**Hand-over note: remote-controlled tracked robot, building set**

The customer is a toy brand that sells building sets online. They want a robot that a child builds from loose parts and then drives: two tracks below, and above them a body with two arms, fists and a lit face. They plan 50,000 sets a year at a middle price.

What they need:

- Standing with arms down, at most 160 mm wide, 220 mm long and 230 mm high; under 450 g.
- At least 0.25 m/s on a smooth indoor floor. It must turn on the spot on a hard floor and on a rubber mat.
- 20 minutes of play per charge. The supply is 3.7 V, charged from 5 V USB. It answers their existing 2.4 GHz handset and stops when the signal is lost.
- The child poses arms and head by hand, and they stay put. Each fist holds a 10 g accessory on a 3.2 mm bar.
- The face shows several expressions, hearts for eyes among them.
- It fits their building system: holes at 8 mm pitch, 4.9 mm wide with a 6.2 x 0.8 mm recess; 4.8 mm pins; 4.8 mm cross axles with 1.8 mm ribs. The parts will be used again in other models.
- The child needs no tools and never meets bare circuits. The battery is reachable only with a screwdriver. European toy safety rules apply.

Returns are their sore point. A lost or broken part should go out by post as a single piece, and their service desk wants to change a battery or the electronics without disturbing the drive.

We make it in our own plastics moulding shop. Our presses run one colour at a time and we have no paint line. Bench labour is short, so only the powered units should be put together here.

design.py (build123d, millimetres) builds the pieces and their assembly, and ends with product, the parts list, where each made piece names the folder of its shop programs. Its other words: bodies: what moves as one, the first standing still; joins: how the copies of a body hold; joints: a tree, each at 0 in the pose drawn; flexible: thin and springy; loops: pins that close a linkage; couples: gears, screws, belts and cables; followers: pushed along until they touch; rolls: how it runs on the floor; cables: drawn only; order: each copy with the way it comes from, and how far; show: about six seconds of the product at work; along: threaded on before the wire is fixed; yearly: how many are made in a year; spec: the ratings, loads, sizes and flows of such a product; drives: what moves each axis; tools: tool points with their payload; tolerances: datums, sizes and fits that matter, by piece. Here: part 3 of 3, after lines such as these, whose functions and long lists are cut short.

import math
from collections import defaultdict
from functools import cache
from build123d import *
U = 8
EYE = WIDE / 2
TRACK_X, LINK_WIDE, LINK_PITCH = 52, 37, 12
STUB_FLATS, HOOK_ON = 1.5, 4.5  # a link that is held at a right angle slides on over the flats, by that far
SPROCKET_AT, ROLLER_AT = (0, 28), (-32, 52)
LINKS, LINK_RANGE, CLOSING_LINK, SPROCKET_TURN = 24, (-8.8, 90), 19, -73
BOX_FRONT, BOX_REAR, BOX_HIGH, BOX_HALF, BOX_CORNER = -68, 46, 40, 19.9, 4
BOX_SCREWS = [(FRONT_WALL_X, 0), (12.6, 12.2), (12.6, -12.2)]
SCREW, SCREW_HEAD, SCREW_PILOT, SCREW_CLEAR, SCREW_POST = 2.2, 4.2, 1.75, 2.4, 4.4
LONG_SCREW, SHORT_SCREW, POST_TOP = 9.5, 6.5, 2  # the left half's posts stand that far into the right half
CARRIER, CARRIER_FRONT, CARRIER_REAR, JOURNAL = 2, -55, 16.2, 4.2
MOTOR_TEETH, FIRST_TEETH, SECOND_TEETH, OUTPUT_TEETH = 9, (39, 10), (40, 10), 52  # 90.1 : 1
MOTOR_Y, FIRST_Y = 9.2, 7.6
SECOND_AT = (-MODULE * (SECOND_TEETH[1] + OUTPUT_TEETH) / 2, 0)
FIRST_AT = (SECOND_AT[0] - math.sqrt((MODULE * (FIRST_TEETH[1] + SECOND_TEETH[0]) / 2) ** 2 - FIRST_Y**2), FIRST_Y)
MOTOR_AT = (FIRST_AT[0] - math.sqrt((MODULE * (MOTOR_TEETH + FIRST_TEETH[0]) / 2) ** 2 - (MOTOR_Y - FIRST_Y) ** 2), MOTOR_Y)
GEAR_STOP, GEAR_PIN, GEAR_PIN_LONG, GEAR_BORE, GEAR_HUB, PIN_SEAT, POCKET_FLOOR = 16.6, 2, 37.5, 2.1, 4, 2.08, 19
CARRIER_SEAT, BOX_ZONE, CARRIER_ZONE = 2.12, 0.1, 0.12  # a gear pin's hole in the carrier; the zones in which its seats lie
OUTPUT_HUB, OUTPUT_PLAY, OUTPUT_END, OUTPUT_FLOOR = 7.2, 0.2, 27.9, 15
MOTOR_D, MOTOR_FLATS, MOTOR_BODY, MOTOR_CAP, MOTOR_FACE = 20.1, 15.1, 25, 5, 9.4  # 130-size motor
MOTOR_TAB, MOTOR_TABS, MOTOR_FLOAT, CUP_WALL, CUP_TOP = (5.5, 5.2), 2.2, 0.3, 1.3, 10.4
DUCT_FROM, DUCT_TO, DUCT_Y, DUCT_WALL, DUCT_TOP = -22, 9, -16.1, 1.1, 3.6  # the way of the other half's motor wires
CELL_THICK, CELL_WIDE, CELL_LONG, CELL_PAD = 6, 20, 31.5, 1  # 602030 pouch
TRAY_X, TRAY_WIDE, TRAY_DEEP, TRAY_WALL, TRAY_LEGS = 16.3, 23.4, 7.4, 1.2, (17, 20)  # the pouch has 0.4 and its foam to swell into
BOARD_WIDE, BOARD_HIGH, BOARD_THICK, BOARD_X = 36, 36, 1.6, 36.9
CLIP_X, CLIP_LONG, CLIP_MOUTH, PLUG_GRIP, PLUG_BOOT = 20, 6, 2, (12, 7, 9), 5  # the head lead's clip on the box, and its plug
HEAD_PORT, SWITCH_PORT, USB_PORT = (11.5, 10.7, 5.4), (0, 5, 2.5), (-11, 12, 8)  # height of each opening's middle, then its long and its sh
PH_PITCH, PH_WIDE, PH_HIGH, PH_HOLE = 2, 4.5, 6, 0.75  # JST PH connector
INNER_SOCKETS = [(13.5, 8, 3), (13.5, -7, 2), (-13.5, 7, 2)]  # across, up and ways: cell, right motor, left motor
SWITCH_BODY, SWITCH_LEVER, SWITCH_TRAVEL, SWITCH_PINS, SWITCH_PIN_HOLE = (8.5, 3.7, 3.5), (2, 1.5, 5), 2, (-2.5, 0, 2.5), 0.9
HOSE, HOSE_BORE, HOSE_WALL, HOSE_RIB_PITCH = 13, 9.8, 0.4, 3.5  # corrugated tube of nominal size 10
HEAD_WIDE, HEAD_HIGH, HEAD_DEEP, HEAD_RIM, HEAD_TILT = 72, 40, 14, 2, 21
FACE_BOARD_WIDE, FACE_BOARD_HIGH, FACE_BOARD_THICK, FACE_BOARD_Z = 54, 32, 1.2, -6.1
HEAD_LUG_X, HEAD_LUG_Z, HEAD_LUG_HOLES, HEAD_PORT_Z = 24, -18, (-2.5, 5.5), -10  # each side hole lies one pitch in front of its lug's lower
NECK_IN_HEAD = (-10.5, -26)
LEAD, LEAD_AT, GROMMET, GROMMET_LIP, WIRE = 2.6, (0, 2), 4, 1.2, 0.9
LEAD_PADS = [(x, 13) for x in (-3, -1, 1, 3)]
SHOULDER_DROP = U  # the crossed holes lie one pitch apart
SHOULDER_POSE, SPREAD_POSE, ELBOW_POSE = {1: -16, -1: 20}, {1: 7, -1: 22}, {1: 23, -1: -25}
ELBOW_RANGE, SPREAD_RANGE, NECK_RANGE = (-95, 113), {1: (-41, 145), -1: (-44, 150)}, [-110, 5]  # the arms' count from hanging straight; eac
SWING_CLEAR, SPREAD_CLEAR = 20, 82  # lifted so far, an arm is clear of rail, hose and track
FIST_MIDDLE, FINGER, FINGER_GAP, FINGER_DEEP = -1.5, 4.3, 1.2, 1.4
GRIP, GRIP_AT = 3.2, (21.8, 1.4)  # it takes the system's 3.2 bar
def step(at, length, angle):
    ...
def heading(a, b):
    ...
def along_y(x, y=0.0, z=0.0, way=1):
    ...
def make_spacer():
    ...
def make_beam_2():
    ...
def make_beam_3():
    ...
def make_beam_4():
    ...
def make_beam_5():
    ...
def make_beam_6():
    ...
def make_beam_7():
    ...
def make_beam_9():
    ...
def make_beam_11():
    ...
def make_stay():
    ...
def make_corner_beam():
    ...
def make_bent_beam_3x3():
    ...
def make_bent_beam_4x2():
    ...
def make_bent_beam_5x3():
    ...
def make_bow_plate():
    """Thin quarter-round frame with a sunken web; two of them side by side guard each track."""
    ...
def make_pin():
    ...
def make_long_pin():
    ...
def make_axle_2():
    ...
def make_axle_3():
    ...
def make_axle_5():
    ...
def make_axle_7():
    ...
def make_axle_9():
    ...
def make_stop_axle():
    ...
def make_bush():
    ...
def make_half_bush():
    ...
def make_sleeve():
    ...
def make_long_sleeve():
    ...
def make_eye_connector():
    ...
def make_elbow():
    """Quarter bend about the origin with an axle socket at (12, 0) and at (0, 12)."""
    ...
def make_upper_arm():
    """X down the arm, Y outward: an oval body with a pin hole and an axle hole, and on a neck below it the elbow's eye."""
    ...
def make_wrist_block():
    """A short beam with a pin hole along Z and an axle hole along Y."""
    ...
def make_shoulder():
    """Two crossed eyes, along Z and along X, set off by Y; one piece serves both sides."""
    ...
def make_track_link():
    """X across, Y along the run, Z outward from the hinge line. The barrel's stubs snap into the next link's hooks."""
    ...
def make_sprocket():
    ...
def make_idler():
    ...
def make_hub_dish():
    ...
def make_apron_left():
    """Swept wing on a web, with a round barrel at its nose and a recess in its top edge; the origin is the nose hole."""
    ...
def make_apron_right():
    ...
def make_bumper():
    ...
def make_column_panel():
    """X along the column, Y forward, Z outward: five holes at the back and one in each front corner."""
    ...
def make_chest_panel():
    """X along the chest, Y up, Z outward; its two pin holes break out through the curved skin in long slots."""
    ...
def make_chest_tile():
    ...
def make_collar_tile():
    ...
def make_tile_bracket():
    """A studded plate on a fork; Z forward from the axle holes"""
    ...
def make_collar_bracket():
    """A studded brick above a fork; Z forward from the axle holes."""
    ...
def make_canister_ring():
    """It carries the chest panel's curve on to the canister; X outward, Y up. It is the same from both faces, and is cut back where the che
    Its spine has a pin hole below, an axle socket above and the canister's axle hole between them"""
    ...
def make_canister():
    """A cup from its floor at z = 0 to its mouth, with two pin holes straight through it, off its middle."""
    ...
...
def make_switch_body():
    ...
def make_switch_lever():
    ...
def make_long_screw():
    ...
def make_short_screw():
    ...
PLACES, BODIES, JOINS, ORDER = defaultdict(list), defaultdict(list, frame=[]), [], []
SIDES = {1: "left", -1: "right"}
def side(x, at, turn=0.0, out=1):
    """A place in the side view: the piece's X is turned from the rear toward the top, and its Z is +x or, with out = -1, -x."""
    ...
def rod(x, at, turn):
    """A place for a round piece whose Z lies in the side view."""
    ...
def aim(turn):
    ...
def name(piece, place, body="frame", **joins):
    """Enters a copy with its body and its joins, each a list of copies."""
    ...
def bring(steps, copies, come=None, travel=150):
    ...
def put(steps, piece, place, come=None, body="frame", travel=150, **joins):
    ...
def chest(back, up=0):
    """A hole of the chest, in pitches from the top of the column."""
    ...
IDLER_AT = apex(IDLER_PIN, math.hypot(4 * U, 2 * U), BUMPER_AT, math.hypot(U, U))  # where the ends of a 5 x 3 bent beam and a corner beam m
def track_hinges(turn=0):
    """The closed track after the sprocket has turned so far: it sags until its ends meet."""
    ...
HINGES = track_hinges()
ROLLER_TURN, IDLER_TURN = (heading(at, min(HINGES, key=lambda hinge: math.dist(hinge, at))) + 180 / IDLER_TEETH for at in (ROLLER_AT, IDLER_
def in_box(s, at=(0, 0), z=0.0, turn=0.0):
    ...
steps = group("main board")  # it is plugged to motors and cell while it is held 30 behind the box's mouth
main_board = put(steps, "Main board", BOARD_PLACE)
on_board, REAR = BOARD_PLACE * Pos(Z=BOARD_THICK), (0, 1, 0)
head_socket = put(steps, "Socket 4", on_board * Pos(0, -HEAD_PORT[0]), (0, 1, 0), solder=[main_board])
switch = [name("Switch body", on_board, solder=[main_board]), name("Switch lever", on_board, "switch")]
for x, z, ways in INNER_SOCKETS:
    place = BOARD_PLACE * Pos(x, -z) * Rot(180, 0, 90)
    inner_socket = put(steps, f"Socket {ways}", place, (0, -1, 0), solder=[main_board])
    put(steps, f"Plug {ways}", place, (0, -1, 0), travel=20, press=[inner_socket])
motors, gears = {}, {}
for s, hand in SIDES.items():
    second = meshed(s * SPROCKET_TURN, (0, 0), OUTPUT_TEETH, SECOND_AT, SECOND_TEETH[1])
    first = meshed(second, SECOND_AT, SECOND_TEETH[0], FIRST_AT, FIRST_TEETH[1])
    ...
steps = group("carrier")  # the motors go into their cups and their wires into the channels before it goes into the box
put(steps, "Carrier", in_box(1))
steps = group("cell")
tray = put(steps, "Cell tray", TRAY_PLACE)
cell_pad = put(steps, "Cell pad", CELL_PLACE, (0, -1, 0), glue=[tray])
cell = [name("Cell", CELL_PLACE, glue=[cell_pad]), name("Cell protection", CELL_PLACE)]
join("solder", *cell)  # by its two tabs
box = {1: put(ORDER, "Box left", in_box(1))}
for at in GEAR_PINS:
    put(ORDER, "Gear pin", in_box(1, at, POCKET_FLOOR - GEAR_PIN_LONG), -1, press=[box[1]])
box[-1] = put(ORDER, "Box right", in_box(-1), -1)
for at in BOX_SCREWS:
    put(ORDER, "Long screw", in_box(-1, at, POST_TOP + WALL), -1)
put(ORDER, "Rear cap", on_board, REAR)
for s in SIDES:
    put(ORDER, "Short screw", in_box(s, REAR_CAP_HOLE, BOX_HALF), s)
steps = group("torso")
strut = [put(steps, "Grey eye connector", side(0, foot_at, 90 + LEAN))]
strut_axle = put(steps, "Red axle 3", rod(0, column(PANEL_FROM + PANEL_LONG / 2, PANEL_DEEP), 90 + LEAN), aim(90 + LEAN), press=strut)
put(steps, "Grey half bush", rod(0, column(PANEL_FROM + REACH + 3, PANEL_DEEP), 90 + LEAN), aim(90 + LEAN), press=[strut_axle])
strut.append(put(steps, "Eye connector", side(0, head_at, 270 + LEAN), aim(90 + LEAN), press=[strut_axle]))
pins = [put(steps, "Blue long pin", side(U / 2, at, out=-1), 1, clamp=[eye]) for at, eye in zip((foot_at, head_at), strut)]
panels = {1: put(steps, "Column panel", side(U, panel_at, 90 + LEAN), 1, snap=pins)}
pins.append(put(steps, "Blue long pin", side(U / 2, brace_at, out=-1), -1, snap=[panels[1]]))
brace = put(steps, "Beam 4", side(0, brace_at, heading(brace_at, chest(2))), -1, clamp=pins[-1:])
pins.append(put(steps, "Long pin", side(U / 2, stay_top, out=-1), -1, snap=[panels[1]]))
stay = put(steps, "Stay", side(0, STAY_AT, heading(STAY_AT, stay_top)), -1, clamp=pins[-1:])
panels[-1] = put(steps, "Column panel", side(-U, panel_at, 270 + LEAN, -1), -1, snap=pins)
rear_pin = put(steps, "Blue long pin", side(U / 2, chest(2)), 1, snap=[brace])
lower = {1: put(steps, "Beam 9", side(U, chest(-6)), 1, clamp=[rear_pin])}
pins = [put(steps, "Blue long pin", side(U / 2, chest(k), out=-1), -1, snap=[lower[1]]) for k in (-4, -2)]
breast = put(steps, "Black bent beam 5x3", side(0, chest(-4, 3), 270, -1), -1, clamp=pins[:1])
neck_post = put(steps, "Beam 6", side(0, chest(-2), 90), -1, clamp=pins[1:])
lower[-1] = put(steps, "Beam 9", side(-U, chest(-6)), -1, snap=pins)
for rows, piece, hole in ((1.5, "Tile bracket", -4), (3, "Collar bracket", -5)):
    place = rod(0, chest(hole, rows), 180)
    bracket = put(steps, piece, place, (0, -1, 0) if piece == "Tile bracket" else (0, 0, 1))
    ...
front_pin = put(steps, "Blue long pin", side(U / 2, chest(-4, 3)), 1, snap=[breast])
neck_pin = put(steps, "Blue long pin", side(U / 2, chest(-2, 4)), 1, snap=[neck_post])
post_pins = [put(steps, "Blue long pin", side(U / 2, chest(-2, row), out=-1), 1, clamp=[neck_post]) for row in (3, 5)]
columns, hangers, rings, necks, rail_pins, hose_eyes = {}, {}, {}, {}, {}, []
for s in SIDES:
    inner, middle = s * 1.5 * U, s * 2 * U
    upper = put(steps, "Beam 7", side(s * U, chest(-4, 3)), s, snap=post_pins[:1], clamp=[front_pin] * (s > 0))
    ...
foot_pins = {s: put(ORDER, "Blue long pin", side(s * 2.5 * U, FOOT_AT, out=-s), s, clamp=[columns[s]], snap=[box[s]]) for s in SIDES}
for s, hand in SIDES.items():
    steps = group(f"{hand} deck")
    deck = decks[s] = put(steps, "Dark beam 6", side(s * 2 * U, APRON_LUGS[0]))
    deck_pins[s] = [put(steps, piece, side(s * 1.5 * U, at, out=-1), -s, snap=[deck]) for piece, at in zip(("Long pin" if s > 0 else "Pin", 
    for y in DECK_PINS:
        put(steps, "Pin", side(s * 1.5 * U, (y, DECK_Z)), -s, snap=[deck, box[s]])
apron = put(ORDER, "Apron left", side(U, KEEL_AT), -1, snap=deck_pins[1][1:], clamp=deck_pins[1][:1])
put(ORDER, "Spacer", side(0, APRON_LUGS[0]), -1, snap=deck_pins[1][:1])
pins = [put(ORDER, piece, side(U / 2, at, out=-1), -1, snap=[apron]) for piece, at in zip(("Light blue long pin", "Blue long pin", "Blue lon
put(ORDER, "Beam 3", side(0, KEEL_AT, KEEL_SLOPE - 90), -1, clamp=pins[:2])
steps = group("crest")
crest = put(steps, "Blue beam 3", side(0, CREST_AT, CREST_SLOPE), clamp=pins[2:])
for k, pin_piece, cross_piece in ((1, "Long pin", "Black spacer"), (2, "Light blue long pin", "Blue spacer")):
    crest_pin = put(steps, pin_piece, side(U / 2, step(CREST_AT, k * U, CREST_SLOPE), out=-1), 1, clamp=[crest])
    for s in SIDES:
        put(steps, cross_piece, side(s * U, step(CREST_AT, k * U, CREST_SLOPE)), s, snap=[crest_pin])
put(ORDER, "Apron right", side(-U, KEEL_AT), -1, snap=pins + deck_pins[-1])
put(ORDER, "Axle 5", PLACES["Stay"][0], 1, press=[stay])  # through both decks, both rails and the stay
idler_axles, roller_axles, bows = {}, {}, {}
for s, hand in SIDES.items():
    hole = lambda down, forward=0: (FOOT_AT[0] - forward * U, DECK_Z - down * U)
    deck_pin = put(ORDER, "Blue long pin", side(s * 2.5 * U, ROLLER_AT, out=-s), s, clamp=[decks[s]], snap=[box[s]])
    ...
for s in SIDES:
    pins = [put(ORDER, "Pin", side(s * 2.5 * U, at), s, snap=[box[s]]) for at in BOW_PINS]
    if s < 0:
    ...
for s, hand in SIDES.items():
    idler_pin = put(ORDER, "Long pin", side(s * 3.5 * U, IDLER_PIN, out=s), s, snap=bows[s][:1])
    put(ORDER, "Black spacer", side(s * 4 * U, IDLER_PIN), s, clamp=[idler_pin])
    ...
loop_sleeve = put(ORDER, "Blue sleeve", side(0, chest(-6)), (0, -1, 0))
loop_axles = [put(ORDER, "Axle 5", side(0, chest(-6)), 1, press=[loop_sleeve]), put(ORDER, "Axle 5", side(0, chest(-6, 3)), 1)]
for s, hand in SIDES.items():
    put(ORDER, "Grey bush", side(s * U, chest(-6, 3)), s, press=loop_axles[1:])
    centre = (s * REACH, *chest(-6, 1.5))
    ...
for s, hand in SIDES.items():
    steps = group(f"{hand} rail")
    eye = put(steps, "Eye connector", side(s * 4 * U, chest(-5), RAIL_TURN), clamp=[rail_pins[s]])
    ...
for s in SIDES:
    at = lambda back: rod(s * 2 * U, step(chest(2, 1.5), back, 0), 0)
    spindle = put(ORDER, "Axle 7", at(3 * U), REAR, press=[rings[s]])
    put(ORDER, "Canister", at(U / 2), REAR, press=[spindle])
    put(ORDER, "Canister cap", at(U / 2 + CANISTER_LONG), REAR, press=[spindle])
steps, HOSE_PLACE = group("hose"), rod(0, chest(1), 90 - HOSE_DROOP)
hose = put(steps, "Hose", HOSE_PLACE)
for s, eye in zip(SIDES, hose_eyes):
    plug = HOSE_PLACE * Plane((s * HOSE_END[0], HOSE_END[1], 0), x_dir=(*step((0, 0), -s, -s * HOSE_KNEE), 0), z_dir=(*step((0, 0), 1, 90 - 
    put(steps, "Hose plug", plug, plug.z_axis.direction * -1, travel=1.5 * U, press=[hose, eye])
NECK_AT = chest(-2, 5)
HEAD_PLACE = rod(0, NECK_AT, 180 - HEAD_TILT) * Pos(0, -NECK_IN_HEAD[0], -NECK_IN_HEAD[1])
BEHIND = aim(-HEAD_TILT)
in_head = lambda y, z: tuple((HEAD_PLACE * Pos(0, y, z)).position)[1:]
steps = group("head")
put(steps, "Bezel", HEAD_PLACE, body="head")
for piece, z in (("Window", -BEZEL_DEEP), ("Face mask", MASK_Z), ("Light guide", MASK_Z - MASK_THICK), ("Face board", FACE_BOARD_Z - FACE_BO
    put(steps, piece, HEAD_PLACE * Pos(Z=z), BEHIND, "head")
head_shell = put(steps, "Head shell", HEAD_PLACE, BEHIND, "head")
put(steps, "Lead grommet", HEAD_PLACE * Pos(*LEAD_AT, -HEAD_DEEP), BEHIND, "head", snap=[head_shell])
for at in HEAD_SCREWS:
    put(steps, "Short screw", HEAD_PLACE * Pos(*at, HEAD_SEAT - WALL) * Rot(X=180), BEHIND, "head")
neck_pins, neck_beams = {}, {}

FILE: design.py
for s in SIDES:
    neck_pins[s] = put(ORDER, "Long pin", side(s * 2.5 * U, NECK_AT, out=s), s, snap=[necks[s]])
    put(ORDER, "Spacer", side(s * 3 * U, NECK_AT), s, clamp=[neck_pins[s]])
    neck_beams[s] = name("Bent beam 4x2", side(s * 4 * U, in_head(NECK_IN_HEAD[0], HEAD_LUG_Z), 90 - HEAD_TILT, -1), "head")
    if s > 0:
        bring(ORDER, [neck_beams[s]], s)
    for y, piece in zip(HEAD_LUG_HOLES, ("Light blue pin", "Pin")):
        put(ORDER, piece, side(s * 3.5 * U, in_head(y, HEAD_LUG_Z)), -1, "head", snap=[neck_beams[s], head_shell])
    bring(ORDER, ["@head" if s > 0 else neck_beams[s]], -1)

# ---- Arms: they swing and spread at the shoulder and bend at the elbow, all on friction pins
SHOULDER_AT = chest(0, -1)
arms, arm_axes = {}, {}
for s, hand in SIDES.items():
    swing = Pos(s * 4 * U, *SHOULDER_AT) * Rot(X=SHOULDER_POSE[s])
    spread = swing * Pos(0, -U, -SHOULDER_DROP) * Rot(Y=-s * SPREAD_POSE[s])
    bend = spread * Pos(s * U, 0, -2 * U) * Rot(X=ELBOW_POSE[s])
    shoulder_pin = put(ORDER, "Light blue pin", side(s * 3.5 * U, SHOULDER_AT), s, snap=[hangers[s]])
    shoulder = put(ORDER, "Shoulder", swing * side(0, (0, 0), 180), s, f"{hand} shoulder")
    forward, outward = spread.y_axis.direction * -1, spread.x_axis.direction * s
    spread_pin = put(ORDER, "Light blue pin", spread * along_y(0, U / 2), forward, f"{hand} shoulder", 12, snap=[shoulder])
    upper_arm = put(ORDER, "Upper arm", spread * Plane(origin=(0, 0, 0), x_dir=(0, 0, -1), z_dir=(0, -s, 0)).location, forward, f"{hand} upper arm", 12)
    elbow_pin = put(ORDER, "Grey pin", bend * side(-s * U / 2, (0, 0)), outward, f"{hand} upper arm", snap=[upper_arm])
    forearm = put(ORDER, "Wrist block", bend * side(0, (0, 0), 270), outward, f"{hand} forearm")
    fist = put(ORDER, f"Fist {hand}", bend * side(0, (-EYE, -U), 180, -1) * wrist(s).inverse(), bend.y_axis.direction * -1, f"{hand} forearm", press=[forearm])
    arms[s], arm_axes[s] = [shoulder_pin, shoulder, spread_pin, upper_arm, elbow_pin, forearm, fist], [swing.x_axis, spread.y_axis, bend.x_axis]

# ---- Wheels, each spaced on its axle by bushes, and the tracks
wheels, links = {}, {}
for s, hand in SIDES.items():
    drive_axle = put(ORDER, "Black axle 7", side(s * (OUTPUT_FLOOR + 3.5 * U - 0.4), SPROCKET_AT, SPROCKET_TURN), s, f"{hand} sprocket", press=gears[s][-1:])
    inner, outer = ("Yellow half bush", TRACK_X - 6), ("Yellow half bush", TRACK_X + 6)
    stacks = {"sprocket": (drive_axle, SPROCKET_AT, SPROCKET_TURN, [inner, ("Sprocket", TRACK_X), ("Hub dish", TRACK_X + U)]),
              "idler": (idler_axles[s], IDLER_AT, IDLER_TURN, [inner, ("Idler", TRACK_X), outer]),
              "roller": (roller_axles[s], ROLLER_AT, ROLLER_TURN, [inner, ("Idler", TRACK_X), outer])}
    for title, (shaft, at, turn, stack) in stacks.items():
        for piece, x in stack:
            copy = put(ORDER, piece, side(s * x, at, turn, s), s, f"{hand} {title}", press=[shaft])
            if x == TRACK_X:
                wheels[s, title] = copy
    links[s] = {}
    for k in [(CLOSING_LINK - n) % LINKS for n in range(1, LINKS + 1)]:
        hook, run = HINGES[(k + 1) % LINKS], heading(HINGES[k], HINGES[(k + 1) % LINKS])
        place, beside = rod(s * TRACK_X, step(HINGES[k], LINK_PITCH / 2, run), run - 90), [s * 2 * LINK_WIDE, 0, 0]
        if k != CLOSING_LINK:  # its hooks snap over the stubs of the link before, from outside
            links[s][k] = name("Track link", place, f"{hand} link {k}", snap=list(links[s].values())[-1:])
            ORDER.append({"put": [links[s][k]], "path": [[0, *step((0, 0), 9, run - 90)], beside]})
        else:  # the last is slid on at a right angle, inside the lower run, and swung down until its stubs snap into the first link's hooks
            links[s][k] = name("Track link", place, f"{hand} link {k}", snap=[links[s][k - 1]])
            ORDER.append({"put": [links[s][k]], "turn": {"at": [s * TRACK_X, *hook], "axis": [1, 0, 0], "angle": -LINK_RANGE[1]}, "path": [[0, *step((0, 0), -HOOK_ON, run)], beside]})
put(ORDER, "Plug 4", on_board * Pos(0, -HEAD_PORT[0]), REAR, press=[head_socket])

if __name__ == "__main__":
    copies = lambda piece, shape: [place * shape for place in PLACES[piece]]
    assembly = Compound(children=[
        *copies("Spacer", make_spacer()),  # Spacer
        *copies("Blue spacer", make_spacer()),  # Blue spacer
        *copies("Black spacer", make_spacer()),  # Black spacer
        *copies("Black beam 2", make_beam_2()),  # Black beam 2
        *copies("Blue beam 3", make_beam_3()),  # Blue beam 3
        *copies("Beam 3", make_beam_3()),  # Beam 3
        *copies("Beam 4", make_beam_4()),  # Beam 4
        *copies("Black beam 5", make_beam_5()),  # Black beam 5
        *copies("Beam 6", make_beam_6()),  # Beam 6
        *copies("Dark beam 6", make_beam_6()),  # Dark beam 6
        *copies("Beam 7", make_beam_7()),  # Beam 7
        *copies("Beam 9", make_beam_9()),  # Beam 9
        *copies("Beam 11", make_beam_11()),  # Beam 11
        *copies("Stay", make_stay()),  # Stay
        *copies("Corner beam", make_corner_beam()),  # Corner beam
        *copies("Black corner beam", make_corner_beam()),  # Black corner beam
        *copies("Black bent beam 3x3", make_bent_beam_3x3()),  # Black bent beam 3x3
        *copies("Bent beam 4x2", make_bent_beam_4x2()),  # Bent beam 4x2
        *copies("Dark bent beam 4x2", make_bent_beam_4x2()),  # Dark bent beam 4x2
        *copies("Black bent beam 5x3", make_bent_beam_5x3()),  # Black bent beam 5x3
        *copies("Bow plate", make_bow_plate()),  # Bow plate
        *copies("Pin", make_pin()),  # Pin
        *copies("Light blue pin", make_pin()),  # Light blue pin
        *copies("Grey pin", make_pin()),  # Grey pin
        *copies("Long pin", make_long_pin()),  # Long pin
        *copies("Blue long pin", make_long_pin()),  # Blue long pin
        *copies("Light blue long pin", make_long_pin()),  # Light blue long pin
        *copies("Axle 2", make_axle_2()),  # Axle 2
        *copies("Axle 3", make_axle_3()),  # Axle 3
        *copies("Red axle 3", make_axle_3()),  # Red axle 3
        *copies("Axle 5", make_axle_5()),  # Axle 5
        *copies("Axle 7", make_axle_7()),  # Axle 7
        *copies("Black axle 7", make_axle_7()),  # Black axle 7
        *copies("Axle 9", make_axle_9()),  # Axle 9
        *copies("Stop axle", make_stop_axle()),  # Stop axle
        *copies("Grey bush", make_bush()),  # Grey bush
        *copies("Black bush", make_bush()),  # Black bush
        *copies("Yellow half bush", make_half_bush()),  # Yellow half bush
        *copies("Grey half bush", make_half_bush()),  # Grey half bush
        *copies("Blue sleeve", make_sleeve()),  # Blue sleeve
        *copies("Black sleeve", make_sleeve()),  # Black sleeve
        *copies("Blue long sleeve", make_long_sleeve()),  # Blue long sleeve
        *copies("Eye connector", make_eye_connector()),  # Eye connector
        *copies("Grey eye connector", make_eye_connector()),  # Grey eye connector
        *copies("Elbow", make_elbow()),  # Elbow
        *copies("Shoulder", make_shoulder()),  # Shoulder
        *copies("Upper arm", make_upper_arm()),  # Upper arm
        *copies("Wrist block", make_wrist_block()),  # Wrist block
        *copies("Track link", make_track_link()),  # Track link
        *copies("Sprocket", make_sprocket()),  # Sprocket
        *copies("Idler", make_idler()),  # Idler
        *copies("Hub dish", make_hub_dish()),  # Hub dish
        *copies("Apron left", make_apron_left()),  # Apron left
        *copies("Apron right", make_apron_right()),  # Apron right
        *copies("Bumper", make_bumper()),  # Bumper
        *copies("Column panel", make_column_panel()),  # Column panel
        *copies("Chest panel", make_chest_panel()),  # Chest panel
        *copies("Chest tile", make_chest_tile()),  # Chest tile
        *copies("Collar tile", make_collar_tile()),  # Collar tile
        *copies("Tile bracket", make_tile_bracket()),  # Tile bracket
        *copies("Collar bracket", make_collar_bracket()),  # Collar bracket
        *copies("Canister ring", make_canister_ring()),  # Canister ring
        *copies("Canister", make_canister()),  # Canister
        *copies("Canister cap", make_canister_cap()),  # Canister cap
        *copies("Hose", make_hose()),  # Hose
        *copies("Hose plug", make_hose_plug()),  # Hose plug
        *copies("Fist left", make_fist_left()),  # Fist left
        *copies("Fist right", make_fist_right()),  # Fist right
        *copies("Head shell", make_head_shell()),  # Head shell
        *copies("Bezel", make_bezel()),  # Bezel
        *copies("Window", make_window()),  # Window
        *copies("Face mask", make_face_mask()),  # Face mask
        *copies("Light guide", make_light_guide()),  # Light guide
        *copies("Face board", make_face_board()),  # Face board
        *copies("Box left", make_box_left()),  # Box left
        *copies("Box right", make_box_right()),  # Box right
        *copies("Rear cap", make_rear_cap()),  # Rear cap
        *copies("Cell tray", make_cell_tray()),  # Cell tray
        *copies("Carrier", make_carrier()),  # Carrier
        *copies("Pinion", make_pinion()),  # Pinion
        *copies("First gear", make_first_gear()),  # First gear
        *copies("Second gear", make_second_gear()),  # Second gear
        *copies("Output gear", make_output_gear()),  # Output gear
        *copies("Main board", make_main_board()),  # Main board
        *copies("Motor", make_motor()),  # Motor
        *copies("Motor shaft", make_motor_shaft()),  # Motor shaft
        *copies("Gear pin", make_gear_pin()),  # Gear pin
        *copies("Cell", make_cell()),  # Cell
        *copies("Cell protection", make_cell_protection()),  # Cell protection
        *copies("Cell pad", make_cell_pad()),  # Cell pad
        *copies("Lead grommet", make_lead_grommet()),  # Lead grommet
        *copies("Socket 2", make_socket_2()),  # Socket 2
        *copies("Plug 2", make_plug_2()),  # Plug 2
        *copies("Socket 3", make_socket_3()),  # Socket 3
        *copies("Plug 3", make_plug_3()),  # Plug 3
        *copies("Socket 4", make_socket_4()),  # Socket 4
        *copies("Plug 4", make_plug_4()),  # Plug 4
        *copies("Switch body", make_switch_body()),  # Switch body
        *copies("Switch lever", make_switch_lever()),  # Switch lever
        *copies("Long screw", make_long_screw()),  # Long screw
        *copies("Short screw", make_short_screw()),  # Short screw
    ])

GREY, DARK, BLACK, PALE, SKY, BLUE, YELLOW, RED, WHITE = (f"{c} plastic" for c in ("#a6a6a6", "#5f5d5b", "#1e1d1c", "#c4c4c4", "#8db6da", "#1f55c0", "#c9a91c", "#b3282d", "#f0eee6"))
ABS, POM = "ABS", "acetal (POM)"


def made(folder, finish, material=ABS):
    return {"folder": folder, "material": material, "finish": finish}


def sprung(folder, finish):
    return made(folder, finish, POM) | {"flexible": True}  # a slotted tube with a 0.9 wall, drawn at its free size


def bought(title, material, finish, grams):
    return {"bought": title, "material": material, "finish": finish, "grams": grams}


MOTOR_NAME = "small brushed DC motor 130, 3.7 V, 13000 rpm"
CELL_NAME = "lithium polymer pouch cell 602030, 3.7 V, 300 mAh, high-rate grade 5 C, with protection board, 10k thermistor and three leads"
SWITCH_NAME = "slide switch SPDT, 0.5 A, 8.5 x 3.7, 2 mm travel, lever 5"
MOTOR_RATIO = FIRST_TEETH[0] / MOTOR_TEETH * SECOND_TEETH[0] / FIRST_TEETH[1] * OUTPUT_TEETH / SECOND_TEETH[1]


def hinge(title, on, at, axis=(1, 0, 0), **more):
    return {"name": title, "type": "hinge", "on": on, "moves": title, "at": list(at), "axis": list(axis), **more}


# Each link hangs on its neighbour, both ways round from link 0: the link that carries it, and the hinge between them
CHAIN = {k: (k - 1, k) for k in range(1, CLOSING_LINK + 1)} | {k: (k + 1, k + 1) for k in range(-1, CLOSING_LINK - LINKS, -1)}
SHOW_RUN, SHOW_STEP = 105, 3.75


def bend_of(hinges, k):
    run = lambda n: heading(hinges[n], hinges[n + 1])
    return (run(k) - run(CHAIN[k][0]) + 180) % 360 - 180


joints, couples, drives, loops, followers = [], [], [], [], []

for s, hand in SIDES.items():
    at = lambda place: tuple(in_box(s, place, GEAR_STOP).position)
    joints += [hinge(f"{hand} sprocket", "frame", at((0, 0))), hinge(f"{hand} second gear", "frame", at(SECOND_AT)),
               hinge(f"{hand} first gear", "frame", at(FIRST_AT)), hinge(f"{hand} rotor", "frame", at(MOTOR_AT)),
               hinge(f"{hand} idler", "frame", (s * 4.5 * U, *IDLER_AT)), hinge(f"{hand} roller", "frame", (s * 4.5 * U, *ROLLER_AT))]
    link = lambda k: f"{hand} link {k % LINKS}"
    joints.append(hinge(link(0), "frame", (s * TRACK_X, *SPROCKET_AT), range=[0, SHOW_RUN], limp=True))
    for k, (on, at) in CHAIN.items():
        bent = bend_of(HINGES, k)
        joints.append(hinge(link(k), link(on), (s * TRACK_X, *HINGES[at]), range=sorted(round((k - on) * a - bent, 1) for a in LINK_RANGE), limp=True))
    loops.append({"between": [link(CLOSING_LINK), link(CLOSING_LINK + 1)], "at": [s * TRACK_X, *HINGES[CLOSING_LINK + 1]], "axis": [1, 0, 0]})
    followers += [{"joint": f"{hand} {title}", "between": [wheels[s, title], *links[s].values()], "pushed": True} for title in ("idler", "roller")]
    pinion, first, second, output = gears[s]
    couples += [{"follows": f"{hand} second gear", "drive": f"{hand} sprocket", "ratio": -OUTPUT_TEETH / SECOND_TEETH[1], "between": [second, output]},
                {"follows": f"{hand} first gear", "drive": f"{hand} second gear", "ratio": -SECOND_TEETH[0] / FIRST_TEETH[1], "between": [first, second]},
                {"follows": f"{hand} rotor", "drive": f"{hand} first gear", "ratio": -FIRST_TEETH[0] / MOTOR_TEETH, "between": [pinion, first]}]
    # The driver limits each motor to 0.6 A: 0.95 mN m at the shaft, and 73% of that comes through three stages.
    # A turn on the spot takes 17 mN m on a hard floor and 41 on rubber; the bearings cost an eighth of each wheel's load.
    drives.append({"joint": f"{hand} sprocket", "by": motors[s], "rated": 0.045, "peak": 0.062, "speed": round(13000 / MOTOR_RATIO * 6)})
    shoulder_pin, shoulder, spread_pin, upper_arm, elbow_pin, forearm, fist = arms[s]
    swing, spread, bend = [(axis.position, axis.direction) for axis in arm_axes[s]]
    lifted = {f"{hand} upper arm": s * (SPREAD_POSE[s] - SPREAD_CLEAR)}
    turned_back = {f"{hand} shoulder": SWING_CLEAR - SHOULDER_POSE[s]} if SHOULDER_POSE[s] < SWING_CLEAR else {}
    joints += [hinge(f"{hand} shoulder", "frame", *swing, after=lifted, holds_by=[shoulder_pin, shoulder]),
               hinge(f"{hand} upper arm", f"{hand} shoulder", *spread, range=sorted(s * (SPREAD_POSE[s] - a) for a in SPREAD_RANGE[s]), holds_by=[spread_pin, upper_arm]),
               hinge(f"{hand} forearm", f"{hand} upper arm", *bend, range=[a - ELBOW_POSE[s] for a in ELBOW_RANGE], after=lifted | turned_back, holds_by=[elbow_pin, forearm])]
joints += [hinge("head", "frame", (0, *NECK_AT), range=NECK_RANGE, holds_by=[neck_pins[1], neck_beams[1]]),
           {"name": "switch", "type": "slide", "on": "frame", "moves": "switch", "at": [0, BOX_REAR, SPROCKET_AT[1]], "axis": [1, 0, 0], "range": [0, SWITCH_TRAVEL]}]


def cable(across, colour, *points):
    return {"d": across, "finish": f"{colour} PVC", "through": [[body, list(at), list(heads)] for body, at, heads in points]}


def wire(body, colour, at):
    heads = [(after - before).normalized() for before, after in zip(at[:1] + at, at[1:] + at[-1:])]
    return cable(WIRE, colour, *[(body, p, h) for p, h in zip(at, heads)])


def box_wire(s, colour, *points):
    """A wire in the drive box, through (out, back, up) points from the output axis; s = -1 turns it over to the other half."""
    return wire("frame", colour, [Vector(s * x, y, SPROCKET_AT[1] + s * z) for x, y, z in points])


PLUG_Y, TAB_X, TAB_Z, CORE_Z = BOARD_X - PH_HIGH - 1.8, MOTOR_BODY - MOTOR_FACE + MOTOR_TABS / 2, -MOTOR_Y - MOTOR_TAB[1], HEAD_FLOOR + GROMMET_LIP
(CELL_PLUG_X, CELL_PLUG_Z, _), (MOTOR_PLUG_X, MOTOR_PLUG_Z, _) = INNER_SOCKETS[:2]
BEHIND_TRAY, IN_DUCT = TRAY_X + TRAY_DEEP + TRAY_WALL + 1, (CARRIER + WIRE) / 2 + 0.05
cables = []
for s in SIDES:  # motor wires: down the motor's side, along the carrier's channel, and in a loop of 60 beside the tray, which lets the board out
    for colour, k, tab in (("red", 1, []), ("black", -1, [(TAB_X, MOTOR_AT[0] - 2, DUCT_Y - 0.3), (TAB_X, MOTOR_AT[0] + 4, DUCT_Y - 0.6)])):
        lane, loop = DUCT_Y + k * WIRE / 2, DUCT_Y + 0.5 + k * WIRE / 2
        cables.append(box_wire(s, colour, (TAB_X, MOTOR_AT[0] + k * MOTOR_TAB[0], TAB_Z), *tab, (TAB_X - 1.2, DUCT_FROM - 7, lane), (11, DUCT_FROM - 6, lane), (6, DUCT_FROM - 5.6, lane),
                               (2.6, DUCT_FROM - 3.4, lane), *[(IN_DUCT + 0.05, y, lane) for y in (DUCT_FROM, DUCT_FROM + 2, DUCT_TO - 4, DUCT_TO - 2)],
                               *[(IN_DUCT, y, lane - 0.7) for y in (BOX_SCREWS[1][0], TRAY_X)], (0, 20, loop), (-4, 22, loop), (-11, 23, loop), (-14.5, 28, loop), (-11, 33, loop),
                               (-2, 33, loop), (5, 28, loop), (11 - k, BEHIND_TRAY, loop + 1.5), (MOTOR_PLUG_X - k / 2, BEHIND_TRAY, MOTOR_PLUG_Z - k - 2.5), (MOTOR_PLUG_X, PLUG_Y, MOTOR_PLUG_Z - k)))
for k, colour in zip(ph_pins(3), ("black", "white", "red")):  # the cell's own leads, 45 long: minus, thermistor, plus
    cables.append(box_wire(1, colour, (CELL_LONG / 2 - 2.25, TRAY_X + 5.2, k / 2 - 2), (CELL_LONG / 2 - 2.5, BEHIND_TRAY, k / 2 - 2), (9, 30 + k / 2, -3), (1, 31 + k / 2, -2.5), (-3, 31 + k / 2, 1.5),
                           (1, 30 + k / 2, 5), (6, BEHIND_TRAY + 1.4, 5 + k / 2), (CELL_PLUG_X - 2.6, BEHIND_TRAY + 0.5, CELL_PLUG_Z - 1.4 + k), (CELL_PLUG_X, PLUG_Y, CELL_PLUG_Z + k)))
for (x, y), colour in zip(LEAD_PADS, ("red", "black", "yellow", "green")):  # the lead's cores, long enough to solder with the head open
    s, lane = math.copysign(1, x), abs(x) - 2
    path = [(s / 2, LEAD_AT[1] + lane / 2, CORE_Z), (s * 3.5, 1.4 + lane / 2, -9.4), (s * 10, 1.5 + lane / 2, -9.5), (s * (14 - lane / 2), 7, -9.8), (s * 10, 12 - lane / 2, -10.4),
            (x + s * 2.6, y + lane / 2 - 0.5, -9.6 + lane / 2), (x, y, FACE_BOARD_Z - FACE_BOARD_THICK)]
    cables.append(wire("head", colour, [(HEAD_PLACE * Pos(at)).position for at in path]))
DOWN, DROP_Y, LID, LOOP = (0, 0, -1), -14, SPROCKET_AT[1] + (BOX_HIGH + LEAD) / 2 + 0.05, 9
BOOT_Y, BOOT_Z = BOARD_BACK + PH_HIGH + 1.8 + PLUG_GRIP[2] / 2, SPROCKET_AT[1] + HEAD_PORT[0] + PLUG_GRIP[1] / 2 + PLUG_BOOT
cables.append(cable(LEAD, "black",  # the head's lead: a slack bight at the neck, down between the canisters, through the clip on the box, and in a bow to its plug
                    ("head", (0, *in_head(LEAD_AT[1], CORE_Z)), BEHIND), ("head", (0, *in_head(LEAD_AT[1], -HEAD_DEEP - 3)), BEHIND),
                    ("frame", (0, DROP_Y, chest(0, 4)[1]), DOWN), ("frame", (0, DROP_Y, LID + 2 * LOOP), DOWN), ("frame", (0, DROP_Y + 2 * LOOP, LID), REAR),
                    ("frame", (0, CLIP_X + CLIP_LONG / 2, LID), REAR), ("frame", (0, BOOT_Y - LOOP, BOOT_Z + LOOP), REAR),
                    ("frame", (0, *step((BOOT_Y - LOOP, BOOT_Z), LOOP, 45)), aim(-45)), ("frame", (0, BOOT_Y, BOOT_Z), DOWN)))


def run(turns, seconds):
    steps = []
    for turn in turns:
        bends = {0: turn} | {k % LINKS: round(bend_of(track_hinges(turn), k) - bend_of(HINGES, k), 3) for k in CHAIN}
        move = {"left sprocket": turn} | {f"{hand} link {k}": angle for hand in SIDES.values() for k, angle in bends.items()}
        steps.append({"move": move, "seconds": seconds / len(turns), "steady": True})
    return steps


TURNS = [k * SHOW_STEP for k in range(round(SHOW_RUN / SHOW_STEP) + 1)]

product = {
    "name": "Remote-controlled tracked building-block robot",
    "yearly": 50000,
    "pieces": {
        "Spacer": made("spacer", GREY), "Blue spacer": made("spacer", SKY), "Black spacer": made("spacer", BLACK),
        "Black beam 2": made("beam_2", BLACK),
        "Blue beam 3": made("beam_3", SKY), "Beam 3": made("beam_3", GREY),
        "Beam 4": made("beam_4", GREY),
        "Black beam 5": made("beam_5", BLACK),
        "Beam 6": made("beam_6", GREY), "Dark beam 6": made("beam_6", DARK),
        "Beam 7": made("beam_7", GREY),
        "Beam 9": made("beam_9", GREY),
        "Beam 11": made("beam_11", GREY),
        "Stay": made("stay", BLACK),
        "Corner beam": made("corner_beam", DARK), "Black corner beam": made("corner_beam", BLACK),
        "Black bent beam 3x3": made("bent_beam_3x3", BLACK),
        "Bent beam 4x2": made("bent_beam_4x2", GREY), "Dark bent beam 4x2": made("bent_beam_4x2", DARK),
        "Black bent beam 5x3": made("bent_beam_5x3", BLACK),
        "Bow plate": made("bow_plate", GREY),
        "Pin": sprung("pin", BLACK), "Light blue pin": sprung("pin", SKY), "Grey pin": sprung("pin", GREY),
        "Long pin": sprung("long_pin", BLACK), "Blue long pin": sprung("long_pin", BLUE), "Light blue long pin": sprung("long_pin", SKY),
        "Axle 2": made("axle_2", RED, POM),
        "Axle 3": made("axle_3", GREY, POM), "Red axle 3": made("axle_3", RED, POM),
        "Axle 5": made("axle_5", GREY, POM),
        "Axle 7": made("axle_7", GREY, POM), "Black axle 7": made("axle_7", BLACK, POM),
        "Axle 9": made("axle_9", GREY, POM),
        "Stop axle": made("stop_axle", DARK, POM),
        "Grey bush": made("bush", GREY), "Black bush": made("bush", BLACK),
        "Yellow half bush": made("half_bush", YELLOW), "Grey half bush": made("half_bush", GREY),
        "Blue sleeve": made("sleeve", SKY), "Black sleeve": made("sleeve", BLACK),
        "Blue long sleeve": made("long_sleeve", SKY),
        "Eye connector": made("eye_connector", BLACK), "Grey eye connector": made("eye_connector", GREY),
        "Elbow": made("elbow", BLACK),
        "Shoulder": made("shoulder", SKY),
        "Upper arm": made("upper_arm", GREY),
        "Wrist block": made("wrist_block", GREY),
        "Track link": made("track_link", DARK, POM),
        "Sprocket": made("sprocket", BLACK),
        "Idler": made("idler", BLACK),
        "Hub dish": made("hub_dish", GREY),
        "Apron left": made("apron_left", GREY), "Apron right": made("apron_right", GREY),
        "Bumper": made("bumper", BLACK),
        "Column panel": made("column_panel", GREY),
        "Chest panel": made("chest_panel", PALE),
        "Chest tile": made("chest_tile", DARK),
        "Collar tile": made("collar_tile", SKY),
        "Tile bracket": made("tile_bracket", BLACK),
        "Collar bracket": made("collar_bracket", GREY),
        "Canister ring": made("canister_ring", "#9fabb3 plastic"),
        "Canister": made("canister", PALE),
        "Canister cap": made("canister_cap", BLUE),
        "Hose": bought(f"corrugated tube {HOSE} x {HOSE_BORE}, wall {HOSE_WALL}, {hose_line().length:.0f} long", "HDPE", BLACK, 5.5) | {"flexible": True},
        "Hose plug": made("hose_plug", BLACK, POM),
        "Fist left": made("fist_left", GREY), "Fist right": made("fist_right", GREY),
        "Head shell": made("head_shell", GREY),
        "Bezel": made("bezel", GREY),
        "Window": made("window", "clear", "PC"),
        "Face mask": made("face_mask", "#0c0c0c plastic"),
        "Light guide": made("light_guide", "#14a5ea plastic", "PC"),
        "Face board": made("face_board", "black solder mask", "FR4"),
        "Box left": made("box_left", DARK), "Box right": made("box_right", DARK),
        "Rear cap": made("rear_cap", DARK),
        "Cell tray": made("cell_tray", BLACK),
        "Carrier": made("carrier", BLACK, POM),
        "Pinion": made("pinion", WHITE, POM),
        "First gear": made("first_gear", WHITE, "PA6"),
        "Second gear": made("second_gear", WHITE, POM),
        "Output gear": made("output_gear", WHITE, "PA6"),
        "Main board": made("main_board", "green solder mask", "FR4"),
        "Motor": bought(MOTOR_NAME, "steel", "zinc steel", 16.6), "Motor shaft": bought(MOTOR_NAME, "steel", "steel", 0.27),
        "Gear pin": {"bought": f"ISO2338 {GEAR_PIN}x{GEAR_PIN_LONG}"},
        "Cell": bought(CELL_NAME, "foil pouch, lithium polymer", "silver foil", 7.2), "Cell protection": bought(CELL_NAME, "circuit board under polyimide tape", "yellow tape", 0.5),
        "Cell pad": bought("double-sided foam tape pad 24 x 15 x 1", "foam", "black foam", 0.1),
        "Lead grommet": bought("strain relief grommet, moulded on the four-core lead, for a 4 hole", "rubber", "black rubber", 0.1),
        "Socket 2": bought("JST PH socket B2B-PH-K, 2 A", "PA6", WHITE, 0.1), "Plug 2": bought("JST PH plug PHR-2, 2 A", "PA6", WHITE, 0.1),
        "Socket 3": bought("JST PH socket B3B-PH-K, 2 A", "PA6", WHITE, 0.15), "Plug 3": bought("JST PH plug PHR-3, 2 A", "PA6", WHITE, 0.15),
        "Socket 4": bought("JST PH socket B4B-PH-K, 2 A", "PA6", WHITE, 0.2), "Plug 4": bought("JST PH plug PHR-4, 2 A, with grip and strain relief boot moulded on the four-core lead", "PA6", BLACK, 1.1),
        "Switch body": bought(SWITCH_NAME, "zinc steel", "zinc steel", 0.25), "Switch lever": bought(SWITCH_NAME, "pom", BLACK, 0.04),
        "Long screw": {"bought": f"TAPPING {SCREW}x{LONG_SCREW}"},
        "Short screw": {"bought": f"TAPPING {SCREW}x{SHORT_SCREW}"},
    },
    "bodies": BODIES,
    "joins": JOINS,
    "joints": joints,
    "couples": couples,
    "drives": drives,
    "loops": loops,
    "followers": followers,
    "tools": [{"on": arms[s][-1], "at": list((PLACES[f"Fist {hand}"][0] * Pos(GRIP_AT[0], FIST_MIDDLE, s * -GRIP_AT[1])).position), "payload_kg": 0.01} for s, hand in SIDES.items()],
    "rolls": {"along": [0, -1, 0], "wheels": [[f"{hand} sprocket", wheels[s, "sprocket"]] for s, hand in SIDES.items()], "driven_by": "left sprocket"},
    # Rails: VBAT, 3.7 V and 1.5 A from the protected cell through J1; VSW behind the slide switch, 0.14 A; +3V0 from its regulator; 5 V, 0.15 A from the USB socket to the charger.
    # Cell: 0.65 A in play and 1.35 A with both tracks held, which the usual 1 C cell of its size can't give; the charger reads its thermistor through J1.
    # Left and right motor: the two bridges of the DRV8847 on VBAT, 0.6 A each, through J3 and J2 and a red and a black wire. None of this passes the switch.
    # Face: 112 LEDs on the constant-current driver of the face board (2.7 to 5.5 V, its logic at 3.0 V), 0.14 A at most from VSW, through J4 and the four-core lead (supply, ground, clock, data).
    # Stop: the slide switch takes the supply off the controller and puts both bridges to sleep; they also stop when the radio link is lost.
    "cables": cables,
    "order": ORDER,
    # The three gear pins go through both halves of the box and the carrier at once.
    "tolerances": {piece: {"features": [{"at": [*at, z], "position": zone} for at, z in zip(GEAR_PINS, heights)]}
                   for piece, zone, heights in (("Box left", BOX_ZONE, [GEAR_STOP + 1] * 3), ("Box right", BOX_ZONE, [GEAR_STOP + 1] * 3), ("Carrier", CARRIER_ZONE, [2, CUP_TOP - 1.5, 1.5 - CUP_TOP]))},
    "spec": {"size": [141, 199, 205], "grams": 400, "volts": 3.7},  # the mass is an estimate
    "show": [{"move": {"switch": SWITCH_TRAVEL}, "seconds": 0.3}, {"light": True, "seconds": 0.4},
             *run(TURNS[1:], 1.4),
             {"move": {"left upper arm": -75, "right upper arm": 65, "head": -20}, "seconds": 0.8},
             {"move": {"left shoulder": -25, "right shoulder": -55, "left forearm": -45, "right forearm": 20}, "seconds": 0.7},
             {"move": {"left shoulder": 0, "right shoulder": 0, "left forearm": 0, "right forearm": 0}, "seconds": 0.5},
             {"move": {"left upper arm": 0, "right upper arm": 0, "head": 0}, "seconds": 0.6},
             *run(TURNS[-2::-1], 1.4)],
}
